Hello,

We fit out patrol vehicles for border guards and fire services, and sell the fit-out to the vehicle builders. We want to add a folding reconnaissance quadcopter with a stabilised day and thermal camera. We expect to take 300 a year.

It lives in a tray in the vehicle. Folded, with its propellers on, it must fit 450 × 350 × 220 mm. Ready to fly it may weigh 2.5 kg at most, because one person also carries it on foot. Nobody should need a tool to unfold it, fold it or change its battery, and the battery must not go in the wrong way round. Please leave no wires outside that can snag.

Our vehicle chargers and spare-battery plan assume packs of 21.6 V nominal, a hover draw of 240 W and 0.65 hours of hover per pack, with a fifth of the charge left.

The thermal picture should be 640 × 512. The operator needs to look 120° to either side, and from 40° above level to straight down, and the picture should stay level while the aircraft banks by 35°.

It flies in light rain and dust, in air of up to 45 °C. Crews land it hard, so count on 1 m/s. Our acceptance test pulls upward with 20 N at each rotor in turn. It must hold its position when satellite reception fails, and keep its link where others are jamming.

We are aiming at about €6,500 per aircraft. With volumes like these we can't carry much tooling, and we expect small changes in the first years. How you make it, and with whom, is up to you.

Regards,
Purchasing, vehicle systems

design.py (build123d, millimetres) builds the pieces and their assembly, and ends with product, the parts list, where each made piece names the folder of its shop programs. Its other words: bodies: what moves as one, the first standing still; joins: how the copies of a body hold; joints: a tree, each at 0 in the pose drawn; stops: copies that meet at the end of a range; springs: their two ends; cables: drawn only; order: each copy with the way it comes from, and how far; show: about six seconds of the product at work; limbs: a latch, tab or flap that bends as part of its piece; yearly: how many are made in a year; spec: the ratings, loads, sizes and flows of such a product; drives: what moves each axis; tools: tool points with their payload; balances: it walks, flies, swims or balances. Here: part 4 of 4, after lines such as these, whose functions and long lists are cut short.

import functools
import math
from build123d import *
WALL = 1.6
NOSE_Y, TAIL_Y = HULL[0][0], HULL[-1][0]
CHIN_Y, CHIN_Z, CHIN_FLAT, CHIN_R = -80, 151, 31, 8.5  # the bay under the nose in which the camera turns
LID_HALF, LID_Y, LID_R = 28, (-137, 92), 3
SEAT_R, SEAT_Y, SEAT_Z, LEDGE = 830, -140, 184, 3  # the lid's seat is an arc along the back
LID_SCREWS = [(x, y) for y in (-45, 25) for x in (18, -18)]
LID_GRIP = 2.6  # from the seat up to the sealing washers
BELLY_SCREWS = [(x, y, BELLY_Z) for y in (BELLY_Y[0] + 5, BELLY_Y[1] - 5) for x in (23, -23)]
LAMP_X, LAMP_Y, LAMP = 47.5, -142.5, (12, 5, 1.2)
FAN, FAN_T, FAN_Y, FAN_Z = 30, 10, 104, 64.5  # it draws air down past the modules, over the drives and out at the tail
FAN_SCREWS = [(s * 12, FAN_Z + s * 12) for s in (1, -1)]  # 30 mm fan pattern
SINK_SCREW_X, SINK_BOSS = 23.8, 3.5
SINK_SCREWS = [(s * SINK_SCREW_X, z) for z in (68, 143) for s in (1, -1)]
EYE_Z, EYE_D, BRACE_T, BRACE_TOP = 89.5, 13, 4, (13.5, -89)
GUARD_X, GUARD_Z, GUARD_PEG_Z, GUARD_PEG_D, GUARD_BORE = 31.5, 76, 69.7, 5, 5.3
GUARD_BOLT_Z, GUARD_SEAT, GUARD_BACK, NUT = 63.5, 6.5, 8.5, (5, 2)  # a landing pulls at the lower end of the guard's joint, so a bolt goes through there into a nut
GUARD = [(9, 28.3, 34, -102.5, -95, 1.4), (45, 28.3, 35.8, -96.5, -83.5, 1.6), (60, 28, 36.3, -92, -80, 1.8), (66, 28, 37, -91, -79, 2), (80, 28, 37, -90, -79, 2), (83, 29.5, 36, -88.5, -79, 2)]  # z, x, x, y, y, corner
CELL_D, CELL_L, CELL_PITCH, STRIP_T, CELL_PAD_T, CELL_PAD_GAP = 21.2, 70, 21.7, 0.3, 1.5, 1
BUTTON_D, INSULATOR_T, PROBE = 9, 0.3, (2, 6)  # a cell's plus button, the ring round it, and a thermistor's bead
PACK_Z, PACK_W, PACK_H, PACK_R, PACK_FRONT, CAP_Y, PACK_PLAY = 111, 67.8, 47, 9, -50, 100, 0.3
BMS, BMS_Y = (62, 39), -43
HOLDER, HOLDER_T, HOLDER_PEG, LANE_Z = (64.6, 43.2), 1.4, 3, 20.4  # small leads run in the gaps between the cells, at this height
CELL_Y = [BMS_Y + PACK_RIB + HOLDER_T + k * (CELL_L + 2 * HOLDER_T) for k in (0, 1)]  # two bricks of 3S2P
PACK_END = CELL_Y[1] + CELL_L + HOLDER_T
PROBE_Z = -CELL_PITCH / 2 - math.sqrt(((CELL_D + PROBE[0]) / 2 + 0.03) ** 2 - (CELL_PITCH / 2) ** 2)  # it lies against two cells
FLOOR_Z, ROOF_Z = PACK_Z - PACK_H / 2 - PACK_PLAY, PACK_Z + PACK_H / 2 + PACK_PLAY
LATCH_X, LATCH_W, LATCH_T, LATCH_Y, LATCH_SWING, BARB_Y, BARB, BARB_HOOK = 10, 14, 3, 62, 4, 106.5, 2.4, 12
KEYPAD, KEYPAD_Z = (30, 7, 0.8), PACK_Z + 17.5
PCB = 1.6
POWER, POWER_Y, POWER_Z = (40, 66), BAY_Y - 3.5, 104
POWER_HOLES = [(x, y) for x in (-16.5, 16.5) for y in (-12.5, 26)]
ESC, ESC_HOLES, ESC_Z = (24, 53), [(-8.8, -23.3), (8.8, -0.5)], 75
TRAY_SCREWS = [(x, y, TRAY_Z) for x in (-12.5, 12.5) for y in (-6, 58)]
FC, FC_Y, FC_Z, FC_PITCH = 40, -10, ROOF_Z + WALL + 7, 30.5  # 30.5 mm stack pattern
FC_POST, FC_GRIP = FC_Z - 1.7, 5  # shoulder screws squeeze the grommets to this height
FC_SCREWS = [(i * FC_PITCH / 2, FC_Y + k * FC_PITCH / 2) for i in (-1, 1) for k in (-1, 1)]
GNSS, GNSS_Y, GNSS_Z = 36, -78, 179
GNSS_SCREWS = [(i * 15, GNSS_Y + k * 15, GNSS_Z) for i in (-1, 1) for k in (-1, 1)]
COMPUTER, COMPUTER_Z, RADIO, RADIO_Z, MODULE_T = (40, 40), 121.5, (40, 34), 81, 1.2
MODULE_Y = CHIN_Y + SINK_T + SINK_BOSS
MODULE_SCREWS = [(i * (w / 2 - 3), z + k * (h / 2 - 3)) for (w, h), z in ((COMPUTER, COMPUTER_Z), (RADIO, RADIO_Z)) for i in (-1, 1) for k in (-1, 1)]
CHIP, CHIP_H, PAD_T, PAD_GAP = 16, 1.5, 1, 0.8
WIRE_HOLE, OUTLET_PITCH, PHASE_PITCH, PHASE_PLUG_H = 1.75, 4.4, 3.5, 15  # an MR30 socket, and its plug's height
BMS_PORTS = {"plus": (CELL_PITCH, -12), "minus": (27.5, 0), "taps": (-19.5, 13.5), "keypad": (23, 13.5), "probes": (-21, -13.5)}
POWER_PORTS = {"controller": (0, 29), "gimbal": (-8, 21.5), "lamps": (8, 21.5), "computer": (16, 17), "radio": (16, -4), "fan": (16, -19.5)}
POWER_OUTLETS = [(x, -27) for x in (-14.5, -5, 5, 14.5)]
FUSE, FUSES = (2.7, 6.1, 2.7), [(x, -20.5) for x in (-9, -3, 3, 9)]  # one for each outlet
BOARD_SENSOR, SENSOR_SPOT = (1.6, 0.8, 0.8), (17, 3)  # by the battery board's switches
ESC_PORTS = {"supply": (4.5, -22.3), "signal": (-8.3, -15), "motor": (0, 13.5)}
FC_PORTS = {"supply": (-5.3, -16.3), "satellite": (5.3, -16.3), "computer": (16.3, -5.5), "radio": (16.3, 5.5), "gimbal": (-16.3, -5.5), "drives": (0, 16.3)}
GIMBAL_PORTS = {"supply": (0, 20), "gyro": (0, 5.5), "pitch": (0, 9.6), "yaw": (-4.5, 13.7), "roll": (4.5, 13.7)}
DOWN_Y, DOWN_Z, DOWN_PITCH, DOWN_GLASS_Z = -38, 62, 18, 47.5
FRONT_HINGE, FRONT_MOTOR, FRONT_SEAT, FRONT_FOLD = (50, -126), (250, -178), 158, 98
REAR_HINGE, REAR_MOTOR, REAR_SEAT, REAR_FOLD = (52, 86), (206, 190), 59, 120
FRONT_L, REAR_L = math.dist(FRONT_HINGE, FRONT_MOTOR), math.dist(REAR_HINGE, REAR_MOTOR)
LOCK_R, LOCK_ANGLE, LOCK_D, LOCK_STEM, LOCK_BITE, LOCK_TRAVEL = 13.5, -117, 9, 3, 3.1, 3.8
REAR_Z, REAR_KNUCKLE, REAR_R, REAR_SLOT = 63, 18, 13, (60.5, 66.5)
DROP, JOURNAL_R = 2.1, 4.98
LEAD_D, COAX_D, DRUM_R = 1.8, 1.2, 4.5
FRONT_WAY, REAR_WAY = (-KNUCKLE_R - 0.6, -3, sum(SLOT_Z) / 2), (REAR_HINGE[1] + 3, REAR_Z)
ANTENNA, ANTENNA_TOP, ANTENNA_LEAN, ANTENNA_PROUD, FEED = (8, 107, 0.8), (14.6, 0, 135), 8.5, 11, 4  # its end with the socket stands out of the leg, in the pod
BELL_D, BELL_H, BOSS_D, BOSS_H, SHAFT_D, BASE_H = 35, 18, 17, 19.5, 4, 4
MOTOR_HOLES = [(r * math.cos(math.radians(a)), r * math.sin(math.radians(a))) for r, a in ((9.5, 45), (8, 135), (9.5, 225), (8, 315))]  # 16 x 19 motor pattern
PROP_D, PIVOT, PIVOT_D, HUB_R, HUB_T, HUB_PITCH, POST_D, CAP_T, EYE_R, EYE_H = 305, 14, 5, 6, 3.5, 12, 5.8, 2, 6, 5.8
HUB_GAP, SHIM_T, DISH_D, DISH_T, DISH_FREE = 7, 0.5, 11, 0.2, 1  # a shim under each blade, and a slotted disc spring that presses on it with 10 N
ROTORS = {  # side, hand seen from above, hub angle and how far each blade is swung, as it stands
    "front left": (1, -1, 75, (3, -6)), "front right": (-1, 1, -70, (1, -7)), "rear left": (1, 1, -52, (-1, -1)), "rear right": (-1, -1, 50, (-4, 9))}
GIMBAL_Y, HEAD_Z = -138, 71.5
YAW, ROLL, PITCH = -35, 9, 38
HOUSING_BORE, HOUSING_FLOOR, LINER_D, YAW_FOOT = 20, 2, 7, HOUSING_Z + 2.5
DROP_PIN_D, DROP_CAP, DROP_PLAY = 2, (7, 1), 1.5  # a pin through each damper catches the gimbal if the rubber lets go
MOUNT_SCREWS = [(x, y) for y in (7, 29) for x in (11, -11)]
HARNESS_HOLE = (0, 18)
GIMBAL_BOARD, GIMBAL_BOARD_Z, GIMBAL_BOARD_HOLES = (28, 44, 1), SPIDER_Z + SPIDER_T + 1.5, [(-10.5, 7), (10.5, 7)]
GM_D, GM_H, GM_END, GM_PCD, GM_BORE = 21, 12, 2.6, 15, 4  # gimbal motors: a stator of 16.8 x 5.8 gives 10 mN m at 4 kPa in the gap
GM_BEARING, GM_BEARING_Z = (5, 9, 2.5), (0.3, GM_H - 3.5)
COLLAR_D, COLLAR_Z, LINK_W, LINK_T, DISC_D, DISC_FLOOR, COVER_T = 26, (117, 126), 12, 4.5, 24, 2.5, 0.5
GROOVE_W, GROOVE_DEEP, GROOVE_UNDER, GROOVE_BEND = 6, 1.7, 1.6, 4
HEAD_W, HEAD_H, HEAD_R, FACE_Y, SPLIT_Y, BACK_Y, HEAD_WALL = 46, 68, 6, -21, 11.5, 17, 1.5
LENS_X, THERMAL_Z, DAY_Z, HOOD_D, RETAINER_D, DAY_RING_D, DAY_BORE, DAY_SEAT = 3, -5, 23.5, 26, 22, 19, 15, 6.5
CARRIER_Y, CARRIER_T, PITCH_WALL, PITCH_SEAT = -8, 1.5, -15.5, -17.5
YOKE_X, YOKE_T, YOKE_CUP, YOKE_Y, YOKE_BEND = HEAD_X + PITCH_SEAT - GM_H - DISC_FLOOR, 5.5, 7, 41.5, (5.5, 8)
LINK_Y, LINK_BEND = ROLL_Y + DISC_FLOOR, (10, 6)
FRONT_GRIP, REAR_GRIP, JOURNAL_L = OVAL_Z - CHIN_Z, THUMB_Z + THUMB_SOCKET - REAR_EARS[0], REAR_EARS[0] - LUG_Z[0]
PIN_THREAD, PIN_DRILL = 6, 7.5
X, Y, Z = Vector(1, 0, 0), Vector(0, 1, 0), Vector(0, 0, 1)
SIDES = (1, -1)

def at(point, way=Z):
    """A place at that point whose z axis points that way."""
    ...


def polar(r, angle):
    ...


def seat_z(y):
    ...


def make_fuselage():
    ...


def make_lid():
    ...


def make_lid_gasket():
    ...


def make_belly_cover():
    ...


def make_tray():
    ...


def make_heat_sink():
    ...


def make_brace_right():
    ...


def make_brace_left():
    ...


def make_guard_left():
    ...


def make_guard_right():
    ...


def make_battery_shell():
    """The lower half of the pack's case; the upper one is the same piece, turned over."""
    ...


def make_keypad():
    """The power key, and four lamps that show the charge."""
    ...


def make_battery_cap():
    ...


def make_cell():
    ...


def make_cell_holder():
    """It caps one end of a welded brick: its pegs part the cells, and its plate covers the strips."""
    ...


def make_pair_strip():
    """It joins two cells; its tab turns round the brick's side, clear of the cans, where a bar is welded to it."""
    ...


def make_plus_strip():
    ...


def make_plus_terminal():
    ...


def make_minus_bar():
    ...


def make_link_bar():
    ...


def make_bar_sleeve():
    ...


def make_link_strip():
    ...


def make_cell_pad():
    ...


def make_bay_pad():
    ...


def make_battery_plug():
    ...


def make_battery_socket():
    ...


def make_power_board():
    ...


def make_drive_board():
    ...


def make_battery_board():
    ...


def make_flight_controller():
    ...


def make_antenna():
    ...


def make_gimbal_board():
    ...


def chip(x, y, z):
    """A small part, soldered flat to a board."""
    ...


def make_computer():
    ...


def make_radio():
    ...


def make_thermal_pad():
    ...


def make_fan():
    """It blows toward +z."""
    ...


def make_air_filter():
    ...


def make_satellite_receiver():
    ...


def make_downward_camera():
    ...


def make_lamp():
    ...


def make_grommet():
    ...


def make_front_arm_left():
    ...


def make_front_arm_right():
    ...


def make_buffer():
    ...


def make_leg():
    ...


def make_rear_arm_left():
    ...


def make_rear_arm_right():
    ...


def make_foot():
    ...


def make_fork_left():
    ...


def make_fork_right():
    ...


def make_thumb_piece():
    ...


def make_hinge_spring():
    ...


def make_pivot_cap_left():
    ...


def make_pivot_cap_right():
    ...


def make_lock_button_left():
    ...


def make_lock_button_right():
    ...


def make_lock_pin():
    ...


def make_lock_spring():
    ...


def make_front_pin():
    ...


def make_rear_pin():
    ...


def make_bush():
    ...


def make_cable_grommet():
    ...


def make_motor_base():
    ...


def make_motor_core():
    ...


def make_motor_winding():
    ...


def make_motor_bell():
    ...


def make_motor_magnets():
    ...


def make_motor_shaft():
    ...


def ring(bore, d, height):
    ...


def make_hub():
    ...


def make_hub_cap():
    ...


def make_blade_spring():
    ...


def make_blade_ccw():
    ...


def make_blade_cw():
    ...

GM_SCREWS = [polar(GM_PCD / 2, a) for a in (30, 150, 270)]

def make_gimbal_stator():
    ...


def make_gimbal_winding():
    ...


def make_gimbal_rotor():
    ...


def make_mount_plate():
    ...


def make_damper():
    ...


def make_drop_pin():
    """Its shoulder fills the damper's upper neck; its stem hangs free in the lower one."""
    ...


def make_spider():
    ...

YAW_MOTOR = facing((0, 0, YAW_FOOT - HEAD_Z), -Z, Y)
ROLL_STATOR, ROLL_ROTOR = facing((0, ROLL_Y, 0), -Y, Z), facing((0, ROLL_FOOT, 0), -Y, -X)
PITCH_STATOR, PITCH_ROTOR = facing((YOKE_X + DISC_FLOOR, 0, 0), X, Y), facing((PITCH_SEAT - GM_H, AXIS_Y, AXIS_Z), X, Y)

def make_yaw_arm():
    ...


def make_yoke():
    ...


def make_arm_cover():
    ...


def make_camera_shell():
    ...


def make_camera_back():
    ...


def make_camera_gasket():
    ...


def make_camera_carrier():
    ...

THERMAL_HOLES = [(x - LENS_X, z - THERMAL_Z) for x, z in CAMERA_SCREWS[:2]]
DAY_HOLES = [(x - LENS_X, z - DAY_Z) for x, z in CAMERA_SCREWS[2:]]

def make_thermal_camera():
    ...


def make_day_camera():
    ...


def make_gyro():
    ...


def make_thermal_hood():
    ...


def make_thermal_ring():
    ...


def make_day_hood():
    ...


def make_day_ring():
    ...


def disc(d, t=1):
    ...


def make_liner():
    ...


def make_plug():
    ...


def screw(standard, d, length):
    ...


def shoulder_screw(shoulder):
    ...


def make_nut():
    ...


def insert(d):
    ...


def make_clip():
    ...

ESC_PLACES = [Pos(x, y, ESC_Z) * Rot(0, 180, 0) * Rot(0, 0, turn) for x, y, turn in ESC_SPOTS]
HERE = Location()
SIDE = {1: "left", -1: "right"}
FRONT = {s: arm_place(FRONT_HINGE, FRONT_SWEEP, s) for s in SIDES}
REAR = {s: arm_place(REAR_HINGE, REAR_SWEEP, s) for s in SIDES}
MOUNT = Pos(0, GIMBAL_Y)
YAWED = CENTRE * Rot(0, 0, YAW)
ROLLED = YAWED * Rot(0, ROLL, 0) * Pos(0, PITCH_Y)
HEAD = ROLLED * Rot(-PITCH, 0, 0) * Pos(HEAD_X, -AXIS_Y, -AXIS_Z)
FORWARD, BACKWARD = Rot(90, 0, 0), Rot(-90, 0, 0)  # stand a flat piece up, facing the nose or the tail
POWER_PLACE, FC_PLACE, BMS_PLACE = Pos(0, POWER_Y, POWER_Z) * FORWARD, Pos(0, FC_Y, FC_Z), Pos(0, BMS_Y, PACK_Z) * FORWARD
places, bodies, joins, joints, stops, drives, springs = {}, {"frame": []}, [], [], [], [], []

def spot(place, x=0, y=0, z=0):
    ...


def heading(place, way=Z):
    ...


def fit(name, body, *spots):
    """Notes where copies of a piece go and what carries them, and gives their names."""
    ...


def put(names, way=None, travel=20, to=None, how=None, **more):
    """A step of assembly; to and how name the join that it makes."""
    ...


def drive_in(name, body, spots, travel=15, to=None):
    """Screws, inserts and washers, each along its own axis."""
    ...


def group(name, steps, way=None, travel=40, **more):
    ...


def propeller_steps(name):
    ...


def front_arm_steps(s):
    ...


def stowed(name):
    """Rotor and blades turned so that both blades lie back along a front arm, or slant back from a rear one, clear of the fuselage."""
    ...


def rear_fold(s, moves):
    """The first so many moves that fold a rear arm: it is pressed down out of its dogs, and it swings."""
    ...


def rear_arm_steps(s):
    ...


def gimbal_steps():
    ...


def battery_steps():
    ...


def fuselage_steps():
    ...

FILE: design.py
def electronics_steps():
    frame = lambda name, *spots: fit(name, "frame", *spots)
    power, belly = POWER_PLACE, frame("Belly cover", HERE)
    pcb, sink, escs = frame("Power board", power), frame("Heat sink", HERE), frame("Drive board", *ESC_PLACES)
    cooled = [put(sink), put(frame("Thermal pad", *(Pos(0, MODULE_Y - CHIP_H - PAD_GAP, z) * BACKWARD for z in (COMPUTER_Z, RADIO_Z))), Y, 10, sink, "glue"), put(frame("Computer", Pos(0, MODULE_Y, COMPUTER_Z) * BACKWARD), Y),
              put(frame("Radio", Pos(0, MODULE_Y, RADIO_Z) * BACKWARD), Y), drive_in("Pan screw M2x5", "frame", [at((x, MODULE_Y + MODULE_T, z), Y) for x, z in MODULE_SCREWS])]
    looking_down = [put(belly), put(frame("Belly window", Pos(0, DOWN_Y, DOWN_GLASS_Z)), -Z, 10, belly, "glue"), put(frame("Downward camera", Pos(0, DOWN_Y, DOWN_Z)), Z),
                    drive_in("Tapping screw", "frame", [Pos(s * DOWN_PITCH / 2, DOWN_Y + s * DOWN_PITCH / 2, DOWN_Z + MODULE_T) for s in SIDES])]
    soft_mounted = [put(frame("Flight controller", FC_PLACE)), put(frame("Grommet", *(Pos(x, y, FC_Z) for x, y in FC_SCREWS)), Z)]
    return [put(frame("Fan", Pos(0, FAN_Y, FAN_Z) * BACKWARD), path=[[0, -1, 0], [0, 0, 3.6], [0, -30, 0], [0, 0, -50]]), drive_in("Cap screw", "frame", [at((x, FAN_Y + 2, z), Y) for x, z in FAN_SCREWS]),
            *group("power board", [put(pcb), put(frame("Battery socket", Pos(0, POWER_Y, PACK_Z) * BACKWARD), Y, 10, pcb, "solder"), put(frame("Fuse", *(power * Pos(x, y, PCB) for x, y in FUSES)), -Y, 10, pcb, "solder")], -Y, 60), drive_in("Tapping screw", "frame", [power * Pos(x, y, PCB) for x, y in POWER_HOLES], 50),
            put(frame("Tray", HERE), -Z, 45), drive_in("Tapping screw", "frame", [at(p, -Z) for p in TRAY_SCREWS], 45), put(escs[2:], path=[[0, 0, -2], [0, -6, 0], [0, 0, -38]]), put(escs[:2], -Z, 40),
            drive_in("Tapping screw", "frame", [place * Pos(x, y, PCB) for place in ESC_PLACES for x, y in ESC_HOLES], 40),
            *group("heat sink", cooled, -Y, 40), drive_in("Pan screw M2x5", "frame", [at((x, CHIN_Y, z), -Y) for x, z in SINK_SCREWS]),
            put(frame("Brace left", HERE), -Y), put(frame("Brace right", HERE), -Y), drive_in("Screw M2x8", "frame", [at((s * SINK_SCREW_X, CHIN_Y - 2, EYE_Z), -Y) for s in SIDES]),
            drive_in("Tapping screw", "frame", [Pos(s * BRACE_TOP[0], BRACE_TOP[1], CHIN_Z + WALL) for s in SIDES], 45),
            put(frame("Guard left", HERE), -Y), put(frame("Guard right", HERE), -Y), drive_in("Guard screw", "frame", [at((s * GUARD_X, CHIN_Y - 4, GUARD_Z), -Y) for s in SIDES]),
            drive_in("Guard bolt", "frame", [at((s * GUARD_X, CHIN_Y - GUARD_SEAT, GUARD_BOLT_Z), -Y) for s in SIDES], 25),
            *group("belly cover", looking_down, -Z, 30), drive_in("Screw M2x6", "frame", [at((x, y, z - 2), -Z) for x, y, z in BELLY_SCREWS]),
            *group("flight controller", soft_mounted, Z, 50), drive_in("Stack screw", "frame", [Pos(x, y, FC_POST + FC_GRIP) for x, y in FC_SCREWS], 50)]


def lid_steps():
    covered = [put(fit("Lid", "frame", HERE)), put(fit("Satellite receiver", "frame", Pos(0, GNSS_Y, GNSS_Z - MODULE_T)), -Z), drive_in("Tapping screw", "frame", [at((x, y, z - MODULE_T), -Z) for x, y, z in GNSS_SCREWS])]
    return [put(fit("Lid gasket", "frame", HERE), Z), *group("lid", covered, path=[[0, 3, 0], [0, 0, 30]], turn={"at": [0, LID_Y[0], SEAT_Z + 3], "axis": [1, 0, 0], "angle": 3}),
            drive_in("Sealing washer", "frame", [Pos(x, y, seat_z(y) + LID_GRIP) for x, y in LID_SCREWS]), drive_in("Screw M2x8", "frame", [Pos(x, y, seat_z(y) + LID_GRIP + 0.3) for x, y in LID_SCREWS])]


order = [*fuselage_steps(), *(step for s in SIDES for step in rear_arm_steps(s)), *(step for s in SIDES for step in front_arm_steps(s)), *electronics_steps(),
         *group("gimbal", gimbal_steps(), path=[[0, 0, -2.5], [0, -90, 0]]), drive_in("Pan screw M2x4", "frame", [MOUNT * Pos(x, y, CHIN_Z + WALL) for x, y in MOUNT_SCREWS], 45),
         *lid_steps(), *(step for name in ROTORS for step in propeller_steps(name)), *group("battery", battery_steps(), Y, 170)]


# ---------------------------------------------------------------- the harness
SOCKET_Y = MODULE_Y + MODULE_T + 3.5  # mouths of the computer's and the radio's sockets


def run(body, place, *points, side=1):
    """Points that a cable passes, given about a place; a fourth value is its direction there."""
    return [[body, spot(place, x, side * y, z), *(heading(place, Vector(w.X, side * w.Y, w.Z)) for w in way)] for x, y, z, *way in points]


def loose(side, *points):
    return [["frame", [side * x, y, z], *([side * w.X, w.Y, w.Z] for w in way)] for x, y, z, *way in points]


def cable(d, finish, *runs):
    stations = [station for part in runs for station in part]
    legs = [(Vector(b[1]) - Vector(a[1])).normalized() for a, b in zip(stations, stations[1:])]
    ways = [(a + b).normalized() for a, b in zip([legs[0], *legs], [*legs, legs[-1]])]
    return {"d": d, "finish": finish, "through": [[body, point, given[0] if given else [round(v, 4) for v in way]] for (body, point, *given), way in zip(stations, ways)]}


def port(place, at, high, way=1):
    return run("frame", place, (*at, PCB + high, Z * way))


def tangent(r, angle, z):
    """A point on a circle about a hinge, passed clockwise if r is positive."""
    return (*polar(abs(r), angle), z, Vector(*polar(math.copysign(1, r), angle - 90)))


def motor_leads(s, k):
    """One of the three wires of a front and of a rear motor. They lie above one another on the drums, and end in an MR30 plug."""
    front, rear, up, r = f"front {SIDE[s]} arm", f"rear {SIDE[s]} arm", k * LEAD_D, DRUM_R + LEAD_D / 2
    (u, v), z = polar(1.1, 120 * k), FRONT_WAY[2] + up
    motor = lambda length, seat: [(length - back, u, seat + 2.6 + v, -X) for back in (16.8, 30)]
    plug = lambda place, hand: port(place, (hand * k * PHASE_PITCH, ESC_PORTS["motor"][1]), PHASE_PLUG_H, -1)
    high = REAR_Z + 0.3 + up
    return [
        cable(LEAD_D, "black rubber", run(front, FRONT[s], *motor(FRONT_L, FRONT_SEAT), (60, 0, z - 1), (24, -0.6, z), tangent(r, -79, z), side=s), run("frame", FRONT[s], tangent(r, -108, z), (-16, FRONT_WAY[1] + 0.7, z), side=s),
              loose(s, (16, -117, z), (11.5, -105, z, Y), (19, -89, z), (27, -74, z - 4), (28.5, -62 + up, 140, -Z), (28.5, -62 + up, 92, -Z), (26 + up / 2, -50, 68 + up), (20 + up, -32, 54 + up / 2), (13 + 2 * up, -21, 51, Y)), plug(ESC_PLACES[s < 0], s)),
        cable(LEAD_D, "black rubber", run(rear, REAR[s], *motor(REAR_L, REAR_SEAT), (60, 0, high - 1.5), (24, 0.5, high), tangent(-r, 54, high), side=s), run("frame", REAR[s], tangent(-r, 64, high), side=s),
              loose(s, (38, REAR_WAY[0] + 1, high, -X), (18, REAR_WAY[0] + 2, high - 1.5, -X), (8 + up, 83, 55 + up / 2, Vector(0, -1, -0.7)), (10 + 1.6 * up, 74.5, 52, Vector(0.3, -1, 0).normalized())),
              plug(ESC_PLACES[2 + (s < 0)], -s))]


def arm_cables(s):
    # On the drum the antenna's lead lies in the groove between two of the motor's.
    front, z, r = f"front {SIDE[s]} arm", FRONT_WAY[2] - LEAD_D / 2, DRUM_R + LEAD_D / 2 + math.sqrt((LEAD_D + COAX_D) ** 2 - LEAD_D ** 2) / 2
    aerial = FRONT[s] * Pos(FRONT_L, 0) * Pos(*ANTENNA_TOP) * Rot(0, -ANTENNA_LEAN, 0)
    return [
        *(lead for k in (-1, 0, 1) for lead in motor_leads(s, k)),
        cable(COAX_D, "#c9a15a plastic", run(front, aerial, (-1.7, 0, ANTENNA_PROUD - FEED, Y), side=s),
              run(front, FRONT[s] * Pos(FRONT_L, 0), (3, 8.5, 142, -X), (-11, -0.5, 143, -Y), (-2, -8.5, 144, X), (6, -1.5, 146, Y), (-1, 5, 148, -X), side=s),  # a turn in the pod lets the leg come off
              run(front, FRONT[s], (FRONT_L - 20, 0, FRONT_SEAT - 7, -X), (FRONT_L - 32, 0, FRONT_SEAT - 7, -X), (60, -2.5, z - 3), (24, -2.3, z), tangent(r, -78, z), side=s),
              run("frame", FRONT[s], tangent(r, -108, z), (-16, FRONT_WAY[1] - 0.6, z), side=s),
              loose(s, (14, -119, z), (8.5, -105, z, Y), (15, -87, z - 3), (26, -74, 156), (32, -68, 140, -Z), (32, -68, 75, -Z), (28, -68, 71, -X), (24, -68, 75, Z), (24, -67, 87, Z), (16, -65.8, RADIO_Z + 14, -X), (12, -65.8, RADIO_Z + 14, -X), (8, SOCKET_Y, RADIO_Z + 14, -Y))),
        cable(1, "black rubber", port(POWER_PLACE, POWER_PORTS["lamps"], 4.3), loose(1, (8 + s, -67, 130, Z)), loose(s, (13, -68, 150), (16, -80, 156.5, -Y), (24, -125, 157.5), (25, -137, 157.5, -Y), (31.5, LAMP_Y - 0.7, CHIN_Z + 5.3, Vector(12, 0, -4)), (LAMP_X - 4.5, LAMP_Y - 0.7, CHIN_Z + 1.5, Vector(12, 0, -4))))]


def drive_cables():
    out = []
    for place, (x, y) in zip([ESC_PLACES[k] for k in (1, 3, 2, 0)], POWER_OUTLETS):
        s, front = math.copysign(1, x), abs(x) > 10
        plug, socket = (spot(place, *ESC_PORTS[name]) for name in ("supply", "signal"))
        lane, side, low = s * (6 if front else 2), 22.5 + 2 * front, 52 if front else 47
        out.append(cable(3.2, "#b3261e plastic", run("frame", POWER_PLACE, (x, y, 0, -Z)), loose(1, ((x + lane) / 2, -36, 73), (lane, -15, 61 + 2 * front), (lane * 1.4, -3, low + 4), ((lane + plug[0]) / 2, plug[1] + low - 65, low, Y)), port(place, ESC_PORTS["supply"], 10, -1)))
        out.append(cable(1.4, "#d8d8d8 plastic", port(FC_PLACE, (FC_PORTS["drives"][0] + x / 6, FC_PORTS["drives"][1]), 3), loose(s, (abs(x) / 2 + 3, -2, 158, -Y), (side - 4, -38, 150), (side, -56, 134, -Z), (side, -56, 90, -Z), (side + 4, -40, 77, Y),
                         (side + 6, socket[1] - 26, 70, Y)), loose(1, ((s * side + socket[0]) / 2, socket[1] - 7, 61)), port(place, ESC_PORTS["signal"], 3, -1)))
    return out


def nose_loop(x, z):
    """Slack in the nose, at that height, which lets the gimbal hang 120 from its place with its leads plugged in."""
    return loose(math.copysign(1, x), (24, -110, z, -Y), (24, -132, z, -Y), (16, -141, z, -X), (8, -132, z, Y), (8, -112, z, Y), (5, -107, z - 5, -Z))

def signal_cables():
    fc, power = lambda name: port(FC_PLACE, FC_PORTS[name], 3), lambda name: port(POWER_PLACE, POWER_PORTS[name], 4.3)
    into = lambda x, z: loose(1, (x, SOCKET_Y, z, -Y))
    (hx, hy), top, low = HARNESS_HOLE, COMPUTER_Z + 17, COMPUTER_Z - 17
    to_gimbal = lambda x: [*loose(1, (x, -90, 162, -Y)), *nose_loop(x, 172), *loose(1, (hx + x / 4, GIMBAL_Y + GIMBAL_PORTS["supply"][1] + 0.5, GIMBAL_BOARD_Z + 5.3, -Z))]
    grey = "#d8d8d8 plastic"
    return [
        cable(1.5, grey, power("controller"), loose(1, (0, -67.8, 138, Z), (-2, -56, 153), (-4, -36, 158, Y)), port(FC_PLACE, FC_PORTS["supply"], 3, -1)),
        # The modules' leads hang in loops, so that they are plugged in with the heat sink held 40 in front of its window.
        cable(1.2, "#b3261e plastic", power("computer"), loose(1, (12, -67, 121, -X), (-16, -67, 119, -X), (-20, -67, 115, -Z), (-16, -66.5, 111, X), (4, -65.8, low + 1, X)), into(8, low)),
        cable(1.2, "#b3261e plastic", power("radio"), loose(1, (17, -68, 95, -Z), (19, -68, 63, -Z), (14, -66.5, 58, -X), (8, -65.8, 63, Z)), into(8, RADIO_Z - 14)),
        cable(1, "#b3261e plastic", port(POWER_PLACE, POWER_PORTS["fan"], 3), loose(1, (16, -66, 81.5, -Z), (19, -62, 76), (26, -48, 81), (27.5, -30, 82, Y), (27.5, 80, 82, Y), (23, 95, 78), (FAN / 2, FAN_Y - 5, FAN_Z + 10, -X))),
        cable(1.2, "#b3261e plastic", power("gimbal"), loose(1, (-10, -67.5, 130, Z), (-11, -68, 148)), to_gimbal(-3)),
        cable(1.2, grey, fc("gimbal"), loose(1, (-15, -24, 158, -Y), (-5, -60, 162)), to_gimbal(3)),
        cable(1.2, grey, fc("computer"), loose(1, (14, -24, 156, -Y), (10, -54, 160), (9, -80, 164, -Y), (9, -84, 160, -Z), (9, -80, 156, Y), (7, -65.8, 143, -Z)), into(7, top)),
        cable(1.2, grey, fc("radio"), loose(1, (17, -13, 161, -Y), (22, -46, 155), (21.5, -61, 136, -Z), (21.5, -61, 64, -Z), (12, -62, 55.5, -X), (2, -65.8, 63, Z)), into(2, RADIO_Z - 14)),
        # The lid can be laid beside the aircraft, and the belly cover held 60 below it, with their leads plugged in.
        cable(1.5, grey, fc("satellite"), loose(1, (7, -19, 159, Y), (9, 24, 156, Y), (1, 32, 155, -X), (-7, 24, 157, -Y), (-4, -40, 167, -Y), (0, -57, 167.5, -Y), (0, GNSS_Y + 14.5, GNSS_Z - MODULE_T - 4, Z))),
        cable(1.2, "#2a56a8 plastic", loose(1, (-2, SOCKET_Y, low, Y), (-2, SOCKET_Y + 4.75, (low + RADIO_Z + 14) / 2, -Z)), into(-2, RADIO_Z + 14)),
        cable(0.5, "#c98a2a plastic", loose(1, (-8, SOCKET_Y, low, Y), (-18, -66.5, 98, -Z), (-18, -66.5, 64, -Z), (-15.5, -66.5, 61, X), (-13, -66.5, 64, Z), (-13, -66.5, 93, Z), (-13, -64.5, 95.5, Y), (-13, -62.5, 93, -Z),
                                    (-13, -62.5, 72, -Z), (-8, -57, 66, Y), (-1, DOWN_Y - 11, DOWN_Z + MODULE_T + 1, Y)))]


def gimbal_cables():
    """Loose round bundles, through the hollow shafts and along the links' grooves: micro-coax for each camera, fine wires for motors and gyro."""
    # They lie side by side in the grooves and fill a third of the shafts, where they twist. Turned lengthwise, their plugs are 3 x 1.5 across, and are threaded before the covers go on.
    high, rear = GIMBAL_BOARD_Z + GIMBAL_BOARD[2], CARRIER_Y + CARRIER_T
    under, over = GM_H + GROOVE_UNDER / 2, GROOVE_DEEP / 2 - DISC_FLOOR  # the grooves' middles, along a motor from its foot
    bend = GROOVE_BEND + GROOVE_UNDER / 2

    def way(d, u, a, b):
        """A bundle of that diameter, u across the grooves and at a, b in the shafts: down to the yaw arm, on to the yoke, and into the head."""
        r = 3 * d
        leave = lambda body, motor, s: run(body, motor, (s * a, b, under - r, Z), (s * (2 * a + u) / 3, b + r, under, Y), (s * u, 9, under, Y))
        enter = lambda body, motor, s: run(body, motor, (s * u, 9, over, -Y), (s * (2 * a + u) / 3, b + r, over, -Y), (s * a, b, over + r, Z))
        elbow_y, elbow_x = LINK_Y - GROOVE_DEEP - GROOVE_BEND, -YOKE_X - GROOVE_DEEP - GROOVE_BEND
        link = [*run("frame", MOUNT, (-a, b, high + 1, -Z), (-a, b, YAW_FOOT, -Z)), *leave("yaw", YAWED * YAW_MOTOR, 1), *run("yaw", YAWED * YAW_MOTOR, (u, elbow_y, under, Y), (u, elbow_y + bend, under + bend, Z))]
        yoke = [*enter("yaw", YAWED * ROLL_STATOR, -1), *leave("roll", ROLLED * ROLL_ROTOR, -1), *run("roll", ROLLED * ROLL_ROTOR, (-u, elbow_x, under, Y), (-u, elbow_x + bend, under + bend, Z))]
        return link, yoke, [*enter("roll", ROLLED * PITCH_STATOR, 1), *run("pitch", HEAD * PITCH_ROTOR, (a, b, GM_H + 4, Z))]

    board = lambda name, x, top: run("frame", MOUNT, (*GIMBAL_PORTS[name], high + 2.2, Z), ((GIMBAL_PORTS[name][0] + x) / 2, GIMBAL_PORTS[name][1] / 2, high + top, Vector(x - GIMBAL_PORTS[name][0], -GIMBAL_PORTS[name][1], 0).normalized()))
    video = lambda x: [*loose(1, (2 * x - 4, SOCKET_Y, COMPUTER_Z + 17, Y), (2 * x - 4, -65.8, 144, Z), (x, -80, 156, -Y)), *nose_loop(x, 166), *run("frame", MOUNT, (x, 23, CHIN_Z + 4.5, -Y), (x, 11, CHIN_Z - 0.9, -Y), (x, 3.5, CHIN_Z - 1, -Y))]
    foot = lambda body, motor, u: run(body, motor, (u, 9, over, -Y), (u, 3.4, over, -Y), (0.9 * u, 0.9, 0, Vector(0, -0.4, 0.9)))
    head = lambda *points: run("pitch", HEAD, *points)
    wires, coax = "#2a56a8 plastic", "black rubber"
    return [cable(0.9, wires, board("yaw", -1, 6), run("frame", MOUNT, (-0.9, 1.3, high + 1, -Z), (-1.2, 1.7, YAW_FOOT, -Z))),
            cable(0.9, wires, board("roll", 1.5, 6), way(0.9, -2.1, -1.45, -0.1)[0], foot("yaw", YAWED * ROLL_STATOR, 2.1)),
            cable(0.9, wires, board("pitch", -1.5, 5.4), *way(0.9, 2.1, 1.45, -0.1)[:2], foot("roll", ROLLED * PITCH_STATOR, 2.1)),
            cable(0.7, wires, board("gyro", 0, 4.6), *way(0.7, 0, 0, -0.1), head((-11, -3.5, -5, -Z), (-9.5, -2, -18), (LENS_X + 3, rear + 2.2, -21, X))),
            cable(1.1, coax, video(0.75), *way(1.1, -1, -0.75, -0.95), head((-10, 0.5, 1.5, Y), (-3, 13, -3.5, X), (LENS_X, rear + 14.5, THERMAL_Z - 1, -Y))),
            cable(1.1, coax, video(-0.75), *way(1.1, 1, 0.75, -0.95), head((-10, -2.5, 8, Z), (-5, 7.5, 18.5), (LENS_X, rear + 9.5, DAY_Z - 1, -Y)))]


def battery_cables():
    """A tap at each step, soldered to its strip before that is welded on, and the leads of keypad and thermistors. Copper bars carry the pack's current."""
    pack = lambda *points: run("battery", Pos(0, 0, PACK_Z), *points)
    half, front, middle, before = CELL_PITCH / 2, CELL_Y[0] - STRIP_T, CELL_Y[1] - HOLDER_T, BMS_Y - PCB - 0.9

    def home(name, x, z, k=0, y=before):
        """Over the board's edge from the lane at x, z, and into a socket."""
        (u, v), r = BMS_PORTS[name], LANE_Z - abs(BMS_PORTS[name][1]) - 3.3
        across = X * math.copysign(1, u - x)
        return pack((x, y + r, z, -Y), (x + r * across.X, y, z, across), (u + k - r * across.X, y, z, across), (u + k, y, math.copysign(LANE_Z - r, z), -Z * math.copysign(1, z)))

    def tap(k, x, y, *start):
        lane = x + 0.8 * k
        return cable(0.5, "#d8d8d8 plastic", pack(*start, (lane, y, half + 4.5, Z), (lane, y - 3, LANE_Z - 0.5, -Y)), home("taps", lane, LANE_Z, k, before - 0.25 * k))

    beads = [pack((-half, y + CELL_L / 2, PROBE_Z, -Y), (-half + k, y + 20, -LANE_Z + 0.6, -Y)) + home("probes", -half + k, -LANE_Z, k, before - 0.8 * k) for y, k in zip(CELL_Y, (-0.5, 0.5))]
    return [tap(2, half, middle + 0.6, (half + 1.6, middle + 0.6, half + 3, Z)), tap(1, -half, PACK_END - 0.6, (0.8 - half, PACK_END - 0.6, half + 3, Z)), tap(0, -half, middle, (-CELL_PITCH - 1.5, middle, 1, X), (-half - 7, middle, 1, X), (-half - 2, middle, 6, Z)),
            cable(0.5, "#d8d8d8 plastic", pack((-half - 0.8, front - 0.3, half + 3, Z), (-half - 0.8, front - 0.3, LANE_Z - 1.7, Z)), home("taps", -half - 0.8, LANE_Z, -1, before + 0.3)),
            tap(-2, half, middle - 0.6, (half - 1.6, middle - 0.6, half + 3, Z)), *(cable(0.8, "#2a56a8 plastic", bead) for bead in beads),
            cable(1.2, "#d8d8d8 plastic", pack((half, TAIL_Y - KEYPAD[2], KEYPAD_Z - PACK_Z, -Y), (half, PACK_END - 10, LANE_Z - 1.5, -Y), (half, 0, LANE_Z - 1.5, -Y)), home("keypad", half, LANE_Z))]


def copies(name, piece):
    return [place * piece for place in places[name]]


if __name__ == "__main__":
    assembly = Compound(children=[
        *copies("Fuselage", make_fuselage()),  # Fuselage
        *copies("Lid", make_lid()),  # Lid
        *copies("Belly cover", make_belly_cover()),  # Belly cover
        *copies("Front arm left", make_front_arm_left()),  # Front arm left
        *copies("Front arm right", make_front_arm_right()),  # Front arm right
        *copies("Rear arm left", make_rear_arm_left()),  # Rear arm left
        *copies("Rear arm right", make_rear_arm_right()),  # Rear arm right
        *copies("Leg", make_leg()),  # Leg
        *copies("Foot", make_foot()),  # Foot
        *copies("Fork left", make_fork_left()),  # Fork left
        *copies("Fork right", make_fork_right()),  # Fork right
        *copies("Guard left", make_guard_left()),  # Guard left
        *copies("Guard right", make_guard_right()),  # Guard right
        *copies("Lock button left", make_lock_button_left()),  # Lock button left
        *copies("Lock button right", make_lock_button_right()),  # Lock button right
        *copies("Battery cap", make_battery_cap()),  # Battery cap
        *copies("Brace left", make_brace_left()),  # Brace left
        *copies("Brace right", make_brace_right()),  # Brace right
        *copies("Tray", make_tray()),  # Tray
        *copies("Battery shell", make_battery_shell()),  # Battery shell
        *copies("Thumb piece", make_thumb_piece()),  # Thumb piece
        *copies("Pivot cap left", make_pivot_cap_left()),  # Pivot cap left
        *copies("Pivot cap right", make_pivot_cap_right()),  # Pivot cap right
        *copies("Lid gasket", make_lid_gasket()),  # Lid gasket
        *copies("Camera gasket", make_camera_gasket()),  # Camera gasket
        *copies("Cell holder", make_cell_holder()),  # Cell holder
        *copies("Cell pad", make_cell_pad()),  # Cell pad
        *copies("Bay pad", make_bay_pad()),  # Bay pad
        *copies("Buffer", make_buffer()),  # Buffer
        *copies("Front pin", make_front_pin()),  # Front pin
        *copies("Rear pin", make_rear_pin()),  # Rear pin
        *copies("Lock pin", make_lock_pin()),  # Lock pin
        *copies("Lock spring", make_lock_spring()),  # Lock spring
        *copies("Hinge spring", make_hinge_spring()),  # Hinge spring
        *copies("Blade CCW", make_blade_ccw()),  # Blade CCW
        *copies("Blade CW", make_blade_cw()),  # Blade CW
        *copies("Hub", make_hub()),  # Hub
        *copies("Hub cap", make_hub_cap()),  # Hub cap
        *copies("Heat sink", make_heat_sink()),  # Heat sink
        *copies("Mount plate", make_mount_plate()),  # Mount plate
        *copies("Spider", make_spider()),  # Spider
        *copies("Yaw arm", make_yaw_arm()),  # Yaw arm
        *copies("Yoke", make_yoke()),  # Yoke
        *copies("Arm cover", make_arm_cover()),  # Arm cover
        *copies("Camera shell", make_camera_shell()),  # Camera shell
        *copies("Camera back", make_camera_back()),  # Camera back
        *copies("Camera carrier", make_camera_carrier()),  # Camera carrier
        *copies("Thermal hood", make_thermal_hood()),  # Thermal hood
        *copies("Thermal ring", make_thermal_ring()),  # Thermal ring
        *copies("Day hood", make_day_hood()),  # Day hood
        *copies("Day ring", make_day_ring()),  # Day ring
        *copies("Pair strip", make_pair_strip()),  # Pair strip
        *copies("Link strip", make_link_strip()),  # Link strip
        *copies("Plus strip", make_plus_strip()),  # Plus strip
        *copies("Plus terminal", make_plus_terminal()),  # Plus terminal
        *copies("Minus bar", make_minus_bar()),  # Minus bar
        *copies("Link bar", make_link_bar()),  # Link bar
        *copies("Bar sleeve", make_bar_sleeve()),  # Bar sleeve
        *copies("Power board", make_power_board()),  # Power board
        *copies("Drive board", make_drive_board()),  # Drive board
        *copies("Battery board", make_battery_board()),  # Battery board
        *copies("Flight controller", make_flight_controller()),  # Flight controller
        *copies("Gimbal board", make_gimbal_board()),  # Gimbal board
        *copies("Antenna", make_antenna()),  # Antenna
        *copies("Motor base", make_motor_base()),  # Motor base
        *copies("Motor core", make_motor_core()),  # Motor core
        *copies("Motor winding", make_motor_winding()),  # Motor winding
        *copies("Motor bell", make_motor_bell()),  # Motor bell
        *copies("Motor magnets", make_motor_magnets()),  # Motor magnets
        *copies("Motor shaft", make_motor_shaft()),  # Motor shaft
        *copies("Motor bearing outer", ring(6.2, 9, 4)),  # Motor bearing outer
        *copies("Motor bearing inner", ring(SHAFT_D, 6.1, 4)),  # Motor bearing inner
        *copies("Motor clip", make_clip()),  # Motor clip
        *copies("Gimbal stator", make_gimbal_stator()),  # Gimbal stator
        *copies("Gimbal winding", make_gimbal_winding()),  # Gimbal winding
        *copies("Gimbal encoder", ring(10.2, 12.8, 0.5)),  # Gimbal encoder
        *copies("Gimbal bearing", ring(GM_BEARING[0] + 0.02, *GM_BEARING[1:])),  # Gimbal bearing
        *copies("Gimbal rotor", make_gimbal_rotor()),  # Gimbal rotor
        *copies("Thermal camera", make_thermal_camera()),  # Thermal camera
        *copies("Day camera", make_day_camera()),  # Day camera
        *copies("Gyro", make_gyro()),  # Gyro
        *copies("Thermal window", disc(17)),  # Thermal window
        *copies("Day window", disc(13)),  # Day window
        *copies("Belly window", disc(16)),  # Belly window
        *copies("Plug", make_plug()),  # Plug
        *copies("Liner", make_liner()),  # Liner
        *copies("Damper", make_damper()),  # Damper
        *copies("Drop pin", make_drop_pin()),  # Drop pin
        *copies("Drop cap", ring(DROP_PIN_D - 0.05, *DROP_CAP)),  # Drop cap
        *copies("Grommet", make_grommet()),  # Grommet
        *copies("Cable grommet", make_cable_grommet()),  # Cable grommet
        *copies("Computer", make_computer()),  # Computer
        *copies("Radio", make_radio()),  # Radio
        *copies("Thermal pad", make_thermal_pad()),  # Thermal pad
        *copies("Fan", make_fan()),  # Fan
        *copies("Air filter", make_air_filter()),  # Air filter
        *copies("Satellite receiver", make_satellite_receiver()),  # Satellite receiver
        *copies("Downward camera", make_downward_camera()),  # Downward camera
        *copies("Lamp", make_lamp()),  # Lamp
        *copies("Cell", make_cell()),  # Cell
        *copies("Insulator", ring(BUTTON_D + 1, CELL_D - 0.6, INSULATOR_T)),  # Insulator
        *copies("Thermistor", disc(*PROBE)),  # Thermistor
        *copies("Board sensor", chip(*BOARD_SENSOR)),  # Board sensor
        *copies("Fuse", chip(*FUSE)),  # Fuse
        *copies("Keypad", make_keypad()),  # Keypad
        *copies("Battery plug", make_battery_plug()),  # Battery plug
        *copies("Battery socket", make_battery_socket()),  # Battery socket
        *copies("Bush", make_bush()),  # Bush
        *copies("Blade spring", make_blade_spring()),  # Blade spring
        *copies("Nut", make_nut()),  # Nut
        *copies("Blade washer", ring(PIVOT_D + 0.2, DISH_D, SHIM_T)),  # Blade washer
        *copies("Motor washer", ring(3.2, 7, 0.5)),  # Motor washer
        *copies("Sealing washer", ring(2.2, 5, 0.3)),  # Sealing washer
        *copies("Motor screw", screw("ISO4762", 3, 8)),  # Motor screw
        *copies("Foot screw", screw("ISO4762", 3, 12)),  # Foot screw
        *copies("Hub screw", screw("ISO7380", 3, 8)),  # Hub screw
        *copies("Pin screw", screw("ISO7380", 3, 6)),  # Pin screw
        *copies("Stack screw", shoulder_screw(FC_GRIP)),  # Stack screw
        *copies("Fork screw", screw("ISO10642", 3, 8)),  # Fork screw
        *copies("Set screw", screw("ISO4026", 3, 10)),  # Set screw
        *copies("Cap screw", screw("ISO7380", 2.5, 6)),  # Cap screw
        *copies("Leg screw", screw("ISO10642", 2.5, 6)),  # Leg screw
        *copies("Guard screw", screw("ISO4762", 2.5, 8)),  # Guard screw
        *copies("Guard bolt", screw("ISO4762", 2.5, 16)),  # Guard bolt
        *copies("Thumb screw", screw("ISO10642", 3, 8)),  # Thumb screw
        *copies("Screw M2x6", screw("ISO4762", 2, 6)),  # Screw M2x6
        *copies("Screw M2x8", screw("ISO4762", 2, 8)),  # Screw M2x8
        *copies("Pan screw M2x4", screw("ISO7045", 2, 4)),  # Pan screw M2x4
        *copies("Pan screw M2x5", screw("ISO7045", 2, 5)),  # Pan screw M2x5
        *copies("Flat screw M2x5", screw("ISO10642", 2, 5)),  # Flat screw M2x5
        *copies("Tapping screw", screw("TAPPING", 2.2, 6.5)),  # Tapping screw
        *copies("Insert M2", insert(2)),  # Insert M2
        *copies("Insert M2.5", insert(2.5)),  # Insert M2.5
        *copies("Insert M3", insert(3)),  # Insert M3
    ])

NYLON, ALLOY, STEEL = "PA12", "aluminium 6061-T6", "stainless steel 303"
GREY, DARK, PALE, WHITE, BLACK, ANODISED, SILVER = "#8a8c90 plastic", "#58595c plastic", "#b4b5b8 plastic", "#ececea plastic", "#1b1b1c plastic", "#161617 anodised", "#e4e4e0 paint"
MOTOR = "brushless outrunner motor 2807, 420 rpm/V, 22 V 250 W"
GIMBAL_MOTOR = "hollow-shaft brushless gimbal motor 21 x 12, 4 mm bore, with encoder, 12 V 5 W"


def made(folder, material, finish, **more):
    return {"folder": folder, "material": material, "finish": finish, **more}


def bought(name, finish, grams, **more):
    return {"bought": name, "finish": finish, "grams": grams, **more}


def thread(male, d, pitch, start, end):
    return {"male": male, "d": d, "pitch": pitch, "from": start, "to": end}


def spin(turns):
    return {name + " rotor": 360 * turns for name in ROTORS}


def parked(turns):
    return {joint: angle + spin(turns).get(joint, 0) for name in ROTORS for joint, angle in stowed(name).items()}


def both(joint, value):
    return {joint.format(side): value for side in SIDE.values()}


product = {
    "name": "Ghost Dragon ISR reconnaissance quadcopter",
    "yearly": 300,
    "pieces": {
        "Fuselage": made("fuselage", NYLON, GREY),
        "Lid": made("lid", NYLON, GREY),
        "Belly cover": made("belly_cover", NYLON, GREY),
        "Front arm left": made("front_arm_left", NYLON, GREY),
        "Front arm right": made("front_arm_right", NYLON, GREY),
        "Rear arm left": made("rear_arm_left", NYLON, GREY),
        "Rear arm right": made("rear_arm_right", NYLON, GREY),
        "Leg": made("leg", NYLON, GREY),
        "Foot": made("foot", NYLON, GREY),
        "Fork left": made("fork_left", NYLON, GREY),
        "Fork right": made("fork_right", NYLON, GREY),
        "Guard left": made("guard_left", NYLON, GREY),
        "Guard right": made("guard_right", NYLON, GREY),
        "Lock button left": made("lock_button_left", NYLON, GREY),
        "Lock button right": made("lock_button_right", NYLON, GREY),
        "Battery cap": made("battery_cap", NYLON, GREY),
        "Brace left": made("brace_left", NYLON, DARK),
        "Brace right": made("brace_right", NYLON, DARK),
        "Tray": made("tray", NYLON, DARK),
        "Battery shell": made("battery_shell", "PC V0", DARK),
        "Thumb piece": made("thumb_piece", NYLON, PALE),
        "Pivot cap left": made("pivot_cap_left", NYLON, WHITE),
        "Pivot cap right": made("pivot_cap_right", NYLON, WHITE),
        "Lid gasket": made("lid_gasket", "foam", "black rubber"),
        "Camera gasket": made("camera_gasket", "silicone", "black rubber"),
        "Cell holder": made("cell_holder", "PC V0", DARK),
        "Cell pad": made("cell_pad", "foam", "black rubber"),
        "Bay pad": made("bay_pad", "foam", "black rubber"),
        "Buffer": made("buffer", "rubber EPDM", "black rubber"),
        "Front pin": made("front_pin", STEEL, "stainless steel", threads=[thread(False, 3, 0.5, (0, 0, FRONT_GRIP), (0, 0, FRONT_GRIP - PIN_THREAD))]),
        "Rear pin": made("rear_pin", STEEL, "stainless steel", threads=[thread(False, 3, 0.5, (0, 0, REAR_GRIP), (0, 0, REAR_GRIP - PIN_THREAD))]),
        "Lock pin": made("lock_pin", STEEL, "stainless steel"),
        "Lock spring": made("lock_spring", "stainless steel 304", "stainless steel"),
        "Hinge spring": made("hinge_spring", "stainless steel 304", "stainless steel"),
        "Blade CCW": made("blade_ccw", "PA6-GF30", BLACK),
        "Blade CW": made("blade_cw", "PA6-GF30", BLACK),
        "Hub": made("hub", ALLOY, ANODISED),
        "Hub cap": made("hub_cap", ALLOY, ANODISED),
        "Heat sink": made("heat_sink", ALLOY, "#2e2f31 anodised"),
        "Mount plate": made("mount_plate", ALLOY, "aluminium"),
        "Spider": made("spider", ALLOY, "aluminium"),
        "Yaw arm": made("yaw_arm", ALLOY, SILVER),
        "Yoke": made("yoke", ALLOY, "aluminium"),
        "Arm cover": made("arm_cover", ALLOY, "aluminium"),
        "Camera shell": made("camera_shell", ALLOY, SILVER),
        "Camera back": made("camera_back", ALLOY, SILVER),
        "Camera carrier": made("camera_carrier", ALLOY, "aluminium"),
        "Thermal hood": made("thermal_hood", ALLOY, ANODISED),
        "Thermal ring": made("thermal_ring", ALLOY, "#7b7d80 anodised"),
        "Day hood": made("day_hood", ALLOY, SILVER),
        "Day ring": made("day_ring", ALLOY, "#7b7d80 anodised"),
        "Pair strip": made("pair_strip", "copper", "copper"),
        "Link strip": made("link_strip", "copper", "copper"),
        "Plus strip": made("plus_strip", "copper", "copper"),
        "Plus terminal": made("plus_terminal", "copper", "copper"),
        "Minus bar": made("minus_bar", "copper", "copper"),
        "Link bar": made("link_bar", "copper", "copper"),
        "Power board": made("power_board", "FR4", "#14301c plastic"),
        "Drive board": made("drive_board", "FR4", "#14301c plastic"),
        "Battery board": made("battery_board", "FR4", "#14301c plastic"),
        "Flight controller": made("flight_controller", "FR4", "#14301c plastic"),
        "Gimbal board": made("gimbal_board", "FR4", BLACK),
        "Antenna": made("antenna", "FR4", "#14301c plastic"),
        "Motor base": bought(MOTOR, ANODISED, 8, material="aluminium", threads=[thread(False, 3, 0.5, (x, y, 0), (x, y, BASE_H)) for x, y in MOTOR_HOLES]),
        "Motor core": bought(MOTOR, "blackened steel", 14, material="steel"),
        "Motor winding": bought(MOTOR, "copper", 15, material="copper"),
        "Motor bell": bought(MOTOR, ANODISED, 14, material="aluminium", threads=[thread(False, 3, 0.5, (0, s * HUB_PITCH / 2, BOSS_H), (0, s * HUB_PITCH / 2, BOSS_H - 4.3)) for s in SIDES]),
        "Motor magnets": bought(MOTOR, "nickel", 10, material="steel"),
        "Motor shaft": bought(MOTOR, "steel", 2.1, material="steel"),
        "Motor bearing outer": bought(MOTOR, "steel", 0.6, material="steel"),
        "Motor bearing inner": bought(MOTOR, "steel", 0.4, material="steel"),
        "Motor clip": bought(MOTOR, "steel", 0.1, material="steel"),
        "Gimbal stator": bought(GIMBAL_MOTOR, "#8a7358 paint", 2.5, material="aluminium", threads=[thread(False, 2, 0.4, (x, y, 0), (x, y, GM_END)) for x, y in GM_SCREWS]),
        "Gimbal winding": bought(GIMBAL_MOTOR, "copper", 6.6, material="copper"),
        "Gimbal encoder": bought(GIMBAL_MOTOR, "#14301c plastic", 0.2),
        "Gimbal bearing": bought(GIMBAL_MOTOR, "steel", 0.5, material="steel"),
        "Gimbal rotor": bought(GIMBAL_MOTOR, "#5d554c paint", 6.4, material="aluminium", threads=[thread(False, 2, 0.4, (x, y, GM_H), (x, y, GM_H - GM_END)) for x, y in GM_SCREWS]),
        "Thermal camera": bought("thermal camera core 640 x 512 with 9 mm lens, 3.3 V 1 W", BLACK, 19, material="aluminium", threads=[thread(False, 2, 0.4, (x, y, 0), (x, y, -4.5)) for x, y in THERMAL_HOLES]),
        "Day camera": bought("daylight camera module 12 MP with lens, 3.3 V 0.6 W", BLACK, 7, material="aluminium", threads=[thread(False, 2, 0.4, (x, y, 0), (x, y, -4.5)) for x, y in DAY_HOLES]),
        "Gyro": bought("six-axis inertial sensor module 3.3 V", "#14301c plastic", 0.4),
        "Thermal window": bought("coated germanium window 17 x 1", "#3f6b3c plastic", 1.2, material="glass"),
        "Day window": bought("coated glass window 13 x 1", "#46275f plastic", 0.3, material="glass"),
        "Belly window": bought("glass window 16 x 1", "clear", 0.5, material="glass"),
        "Plug": bought("blanking plug 3 mm", "#55575a plastic", 0.05, material="silicone"),
        "Liner": bought("flanged cable grommet for a 7 mm hole", "black rubber", 0.08, material="silicone"),
        "Damper": bought("gimbal ball damper 10 mm, 30 Shore A", "black rubber", 0.7, material="silicone"),
        "Drop pin": bought("gimbal anti-drop pin 2 x 18.5", BLACK, 0.15, material="acetal (POM)"),
        "Drop cap": bought("push-on cap for a 2 mm anti-drop pin", BLACK, 0.05, material="acetal (POM)"),
        "Grommet": bought("board damping grommet M3", "black rubber", 0.12, material="silicone"),
        "Cable grommet": bought("slit oval cable grommet 13 x 8 x 4", "black rubber", 0.15, material="silicone"),
        "Computer": bought("quad-core single-board computer 40 x 40, conformal-coated, 5 V 5 W", "#14301c plastic", 14),
        "Radio": bought("frequency-hopping 2 x 2 MIMO radio module, conformal-coated, 5 V 5 W", "#14301c plastic", 14),
        "Thermal pad": bought("thermal pad 16 x 16 x 1", "#8fa3b8 plastic", 0.7, material="silicone"),
        "Fan": bought("axial fan 30 x 30 x 10 with threaded bushes, 5 V 0.8 W", BLACK, 7.5, threads=[thread(False, 2.5, 0.45, (x, FAN_Z - z, 0), (x, FAN_Z - z, -FAN_T)) for x, z in FAN_SCREWS]),
        "Satellite receiver": bought("GNSS receiver module with patch antenna and compass, 5 V 0.3 W", "#c9b79a plastic", 16),
        "Downward camera": bought("global-shutter camera module with lens, 5 V 0.5 W", BLACK, 6),
        "Air filter": bought("self-adhesive water-repellent air filter mesh 15 x 15", "#55575a plastic", 0.03, material="fabric"),
        "Lamp": bought("LED navigation lamp module 5 V 0.3 W", WHITE, 0.3),
        "Cell": bought("lithium-ion cell 21700, 3.6 V 4.5 Ah", "#3c7a5a plastic", 70, material="steel"),
        "Insulator": bought("self-adhesive fish-paper insulating ring for 21700 cells", "#6f8a72 plastic", 0.08, material="card"),
        "Bar sleeve": bought("heat-shrink sleeve 6.4 mm, polyolefin", BLACK, 0.6, material="HDPE"),
        "Thermistor": bought("NTC thermistor 10k, epoxy bead on leads", BLACK, 0.2),
        "Board sensor": bought("NTC chip thermistor 10k, 1.6 x 0.8", BLACK, 0.01),
        "Fuse": bought("surface-mount fuse 15 A 65 V, fast, 6.1 x 2.7 x 2.7", WHITE, 0.1),
        "Keypad": bought("membrane power switch with four LEDs, 3.3 V 20 mA", BLACK, 0.6),
        "Battery plug": bought("battery blade connector 7-pole 60 A, female, floating contacts", BLACK, 4),
        "Battery socket": bought("battery blade connector 7-pole 60 A, male", BLACK, 4),
        "Bush": bought("flanged polymer bush 5 x 6 x 4", "#55575a plastic", 0.08, material="acetal (POM)"),
        "Blade spring": bought("slotted disc spring 5.3 x 11 x 0.2, 1 high, 33 N/mm", "stainless steel", 0.07, material="stainless spring steel 301", flexible=True),
        "Nut": {"bought": "ISO4032 M2.5"},
        "Blade washer": bought("PTFE thrust washer 5.2 x 11 x 0.5", "#55575a plastic", 0.05, material="PTFE"),
        "Motor washer": {"bought": "ISO7089 M3"},
        "Sealing washer": {"bought": "NYLON M2"},
        "Motor screw": {"bought": "ISO4762 M3x8"},
        "Foot screw": {"bought": "ISO4762 M3x12"},
        "Hub screw": {"bought": "ISO7380 M3x8", "finish": "blackened steel"},
        "Pin screw": {"bought": "ISO7380 M3x6", "finish": "blackened steel"},
        "Stack screw": bought("shoulder screw 3 x 5 M2.5, black oxide", "blackened steel", 0.7, material="steel", threads=[thread(True, 2.5, 0.45, (0, 0, -FC_GRIP), (0, 0, -FC_GRIP - HUB_T))]),
        "Fork screw": {"bought": "ISO10642 M3x8", "finish": "#8a8c90 paint"},
        "Set screw": {"bought": "ISO4026 M3x10", "finish": "stainless steel"},
        "Cap screw": {"bought": "ISO7380 M2.5x6", "finish": "blackened steel"},
        "Leg screw": {"bought": "ISO10642 M2.5x6"},
        "Guard screw": {"bought": "ISO4762 M2.5x8", "finish": "blackened steel"},
        "Guard bolt": {"bought": "ISO4762 M2.5x16", "finish": "blackened steel"},
        "Thumb screw": {"bought": "ISO10642 M3x8", "finish": "stainless steel"},
        "Screw M2x6": {"bought": "ISO4762 M2x6"},
        "Screw M2x8": {"bought": "ISO4762 M2x8", "finish": "stainless steel"},
        "Pan screw M2x4": {"bought": "ISO7045 M2x4"},
        "Pan screw M2x5": {"bought": "ISO7045 M2x5"},
        "Flat screw M2x5": {"bought": "ISO10642 M2x5"},
        "Tapping screw": {"bought": "TAPPING 2.2x6.5"},
        "Insert M2": {"bought": "INSERT M2x4"},
        "Insert M2.5": {"bought": "INSERT M2.5x4"},
        "Insert M3": {"bought": "INSERT M3x4"},
    },
    "bodies": bodies,
    "joins": joins,
    "joints": joints,
    "stops": stops,
    "springs": springs,
    "drives": drives,
    "limbs": [{"name": f"{SIDE[s]} battery catch", "of": "Fuselage-1", "box": [[s * LATCH_X - LATCH_W / 2 - 0.5, LATCH_Y, FLOOR_Z - LATCH_T - 0.3], [s * LATCH_X + LATCH_W / 2 + 0.5, TAIL_Y + 1, FLOOR_Z + BARB + 1]],
               "at": [s * LATCH_X, LATCH_Y, FLOOR_Z - LATCH_T / 2], "axis": [-1, 0, 0], "range": [0, LATCH_SWING]} for s in SIDES],

    # Rails. The pack (twelve cells, 6S2P) gives 21.6 V, 14 A in the hover, 35 A at full thrust and 50 A at the drives' limit, through welded copper bars, two 30 A fuses side by side, the battery board's switches and the 60 A blades to the power board.
    #   21.6 V: four drive boards, each held to 12 A by its shunt and with a 220 uF polymer capacitor of its own, behind a 15 A fuse on the power board, by a red pair of 0.8 mm2 and an XT30 plug; each feeds its motor by three silicone wires through hinge and arm, with an MR30 plug.
    #   12 V, 1 A, from the power board: the gimbal board, whose three drivers reach the yaw, roll and pitch motors and their encoders by a bundle and a plug each.
    #   5 V, 4 A, from the power board: computer (and from it the three cameras), radio, fan and, behind a fuse, the lamps; they take 2.7 A.
    #   5 V, 1 A, from a converter of its own: flight controller, and from it the satellite receiver.
    # Signals. The flight controller has a lead to each drive board, to the gimbal board, the computer, the radio and the satellite receiver, and a serial line of its own to the pack, which ends there at two optocouplers. The head's gyro
    #   reports to the gimbal board, the cameras to the computer, and the computer to the radio, which has a coaxial cable to the antenna in each leg. A thermistor on each brick and the keypad plug into the battery board.
    #   A chip thermistor on that board reports its heat by the same serial line: the flight controller eases thrust to hold it at 100 C, and the pack cuts off at 115 C.
    # Stop. The pack's blades are dead until it is seated and its key is held; it then charges the capacitors through 22 ohms, sees the bus come up and closes its switches, all before the converters start. The key opens them again, and so cuts the drives.
    #   The rotors have no brake: they stop when the flight controller disarms or its signal fails. The battery board also cuts the pack off on overload, heat, or a cell out of range.
    "cables": [*arm_cables(1), *arm_cables(-1), *drive_cables(), *signal_cables(), *gimbal_cables(), *battery_cables()],
    "order": order,
    "tools": [{"on": "Camera shell-1", "at": spot(HEAD, LENS_X, FACE_Y, THERMAL_Z), "payload_kg": 0}],
    "balances": True,
    "show": [
        {"move": {**spin(2), "yaw": -YAW, "roll": -ROLL, "pitch": -PITCH}, "seconds": 0.7},
        {"move": {**spin(6), "yaw": 75 - YAW, "roll": 25 - ROLL, "pitch": -35 - PITCH}, "seconds": 0.9, "steady": True},
        {"move": {**spin(12), "yaw": -75 - YAW, "roll": -25 - ROLL, "pitch": -90 - PITCH}, "seconds": 1.3, "steady": True},
        {"move": {**parked(13), "yaw": -YAW, "roll": -ROLL, "pitch": -PITCH, **both("front {} lock", LOCK_TRAVEL)}, "seconds": 0.8},
        {"move": both("rear {} arm.slide", DROP), "seconds": 0.1},
        {"move": {**rear_fold(1, 2), **rear_fold(-1, 2)}, "seconds": 0.6},
        {"move": both("front {} arm", FRONT_FOLD), "seconds": 0.6},
        {"move": both("front {} arm", 0), "seconds": 0.5},
        {"move": both("rear {} arm.turn", 0), "seconds": 0.5},
        {"move": both("rear {} arm.slide", 0), "seconds": 0.1},
        {"move": {**spin(14), **{f"{name} blade {k}": 0 for name in ROTORS for k in (1, 2)}, **both("front {} lock", 0), "yaw": 0, "roll": 0, "pitch": 0}, "seconds": 0.8}],
    "spec": {"grams": 2000, "volts": 21.6, "watts": 240, "run_hours": 0.65,
             "loads": [*({"on": f"Motor base-{k + 1}", "newtons": 20, "way": [0, 0, 1], "at": spot(place)} for k, place in enumerate(places["Motor base"])),  # proof load of an arm; a rotor lifts 5.6 N in the hover and 12 N at full speed
                       *({"on": f"Guard {SIDE[s]}-1", "newtons": 180, "way": [0, 0, 1], "at": [s * GUARD_X, sum(GUARD[0][3:5]) / 2, GUARD[0][0]]} for s in SIDES)]},  # a firm landing, at 1 m/s
}
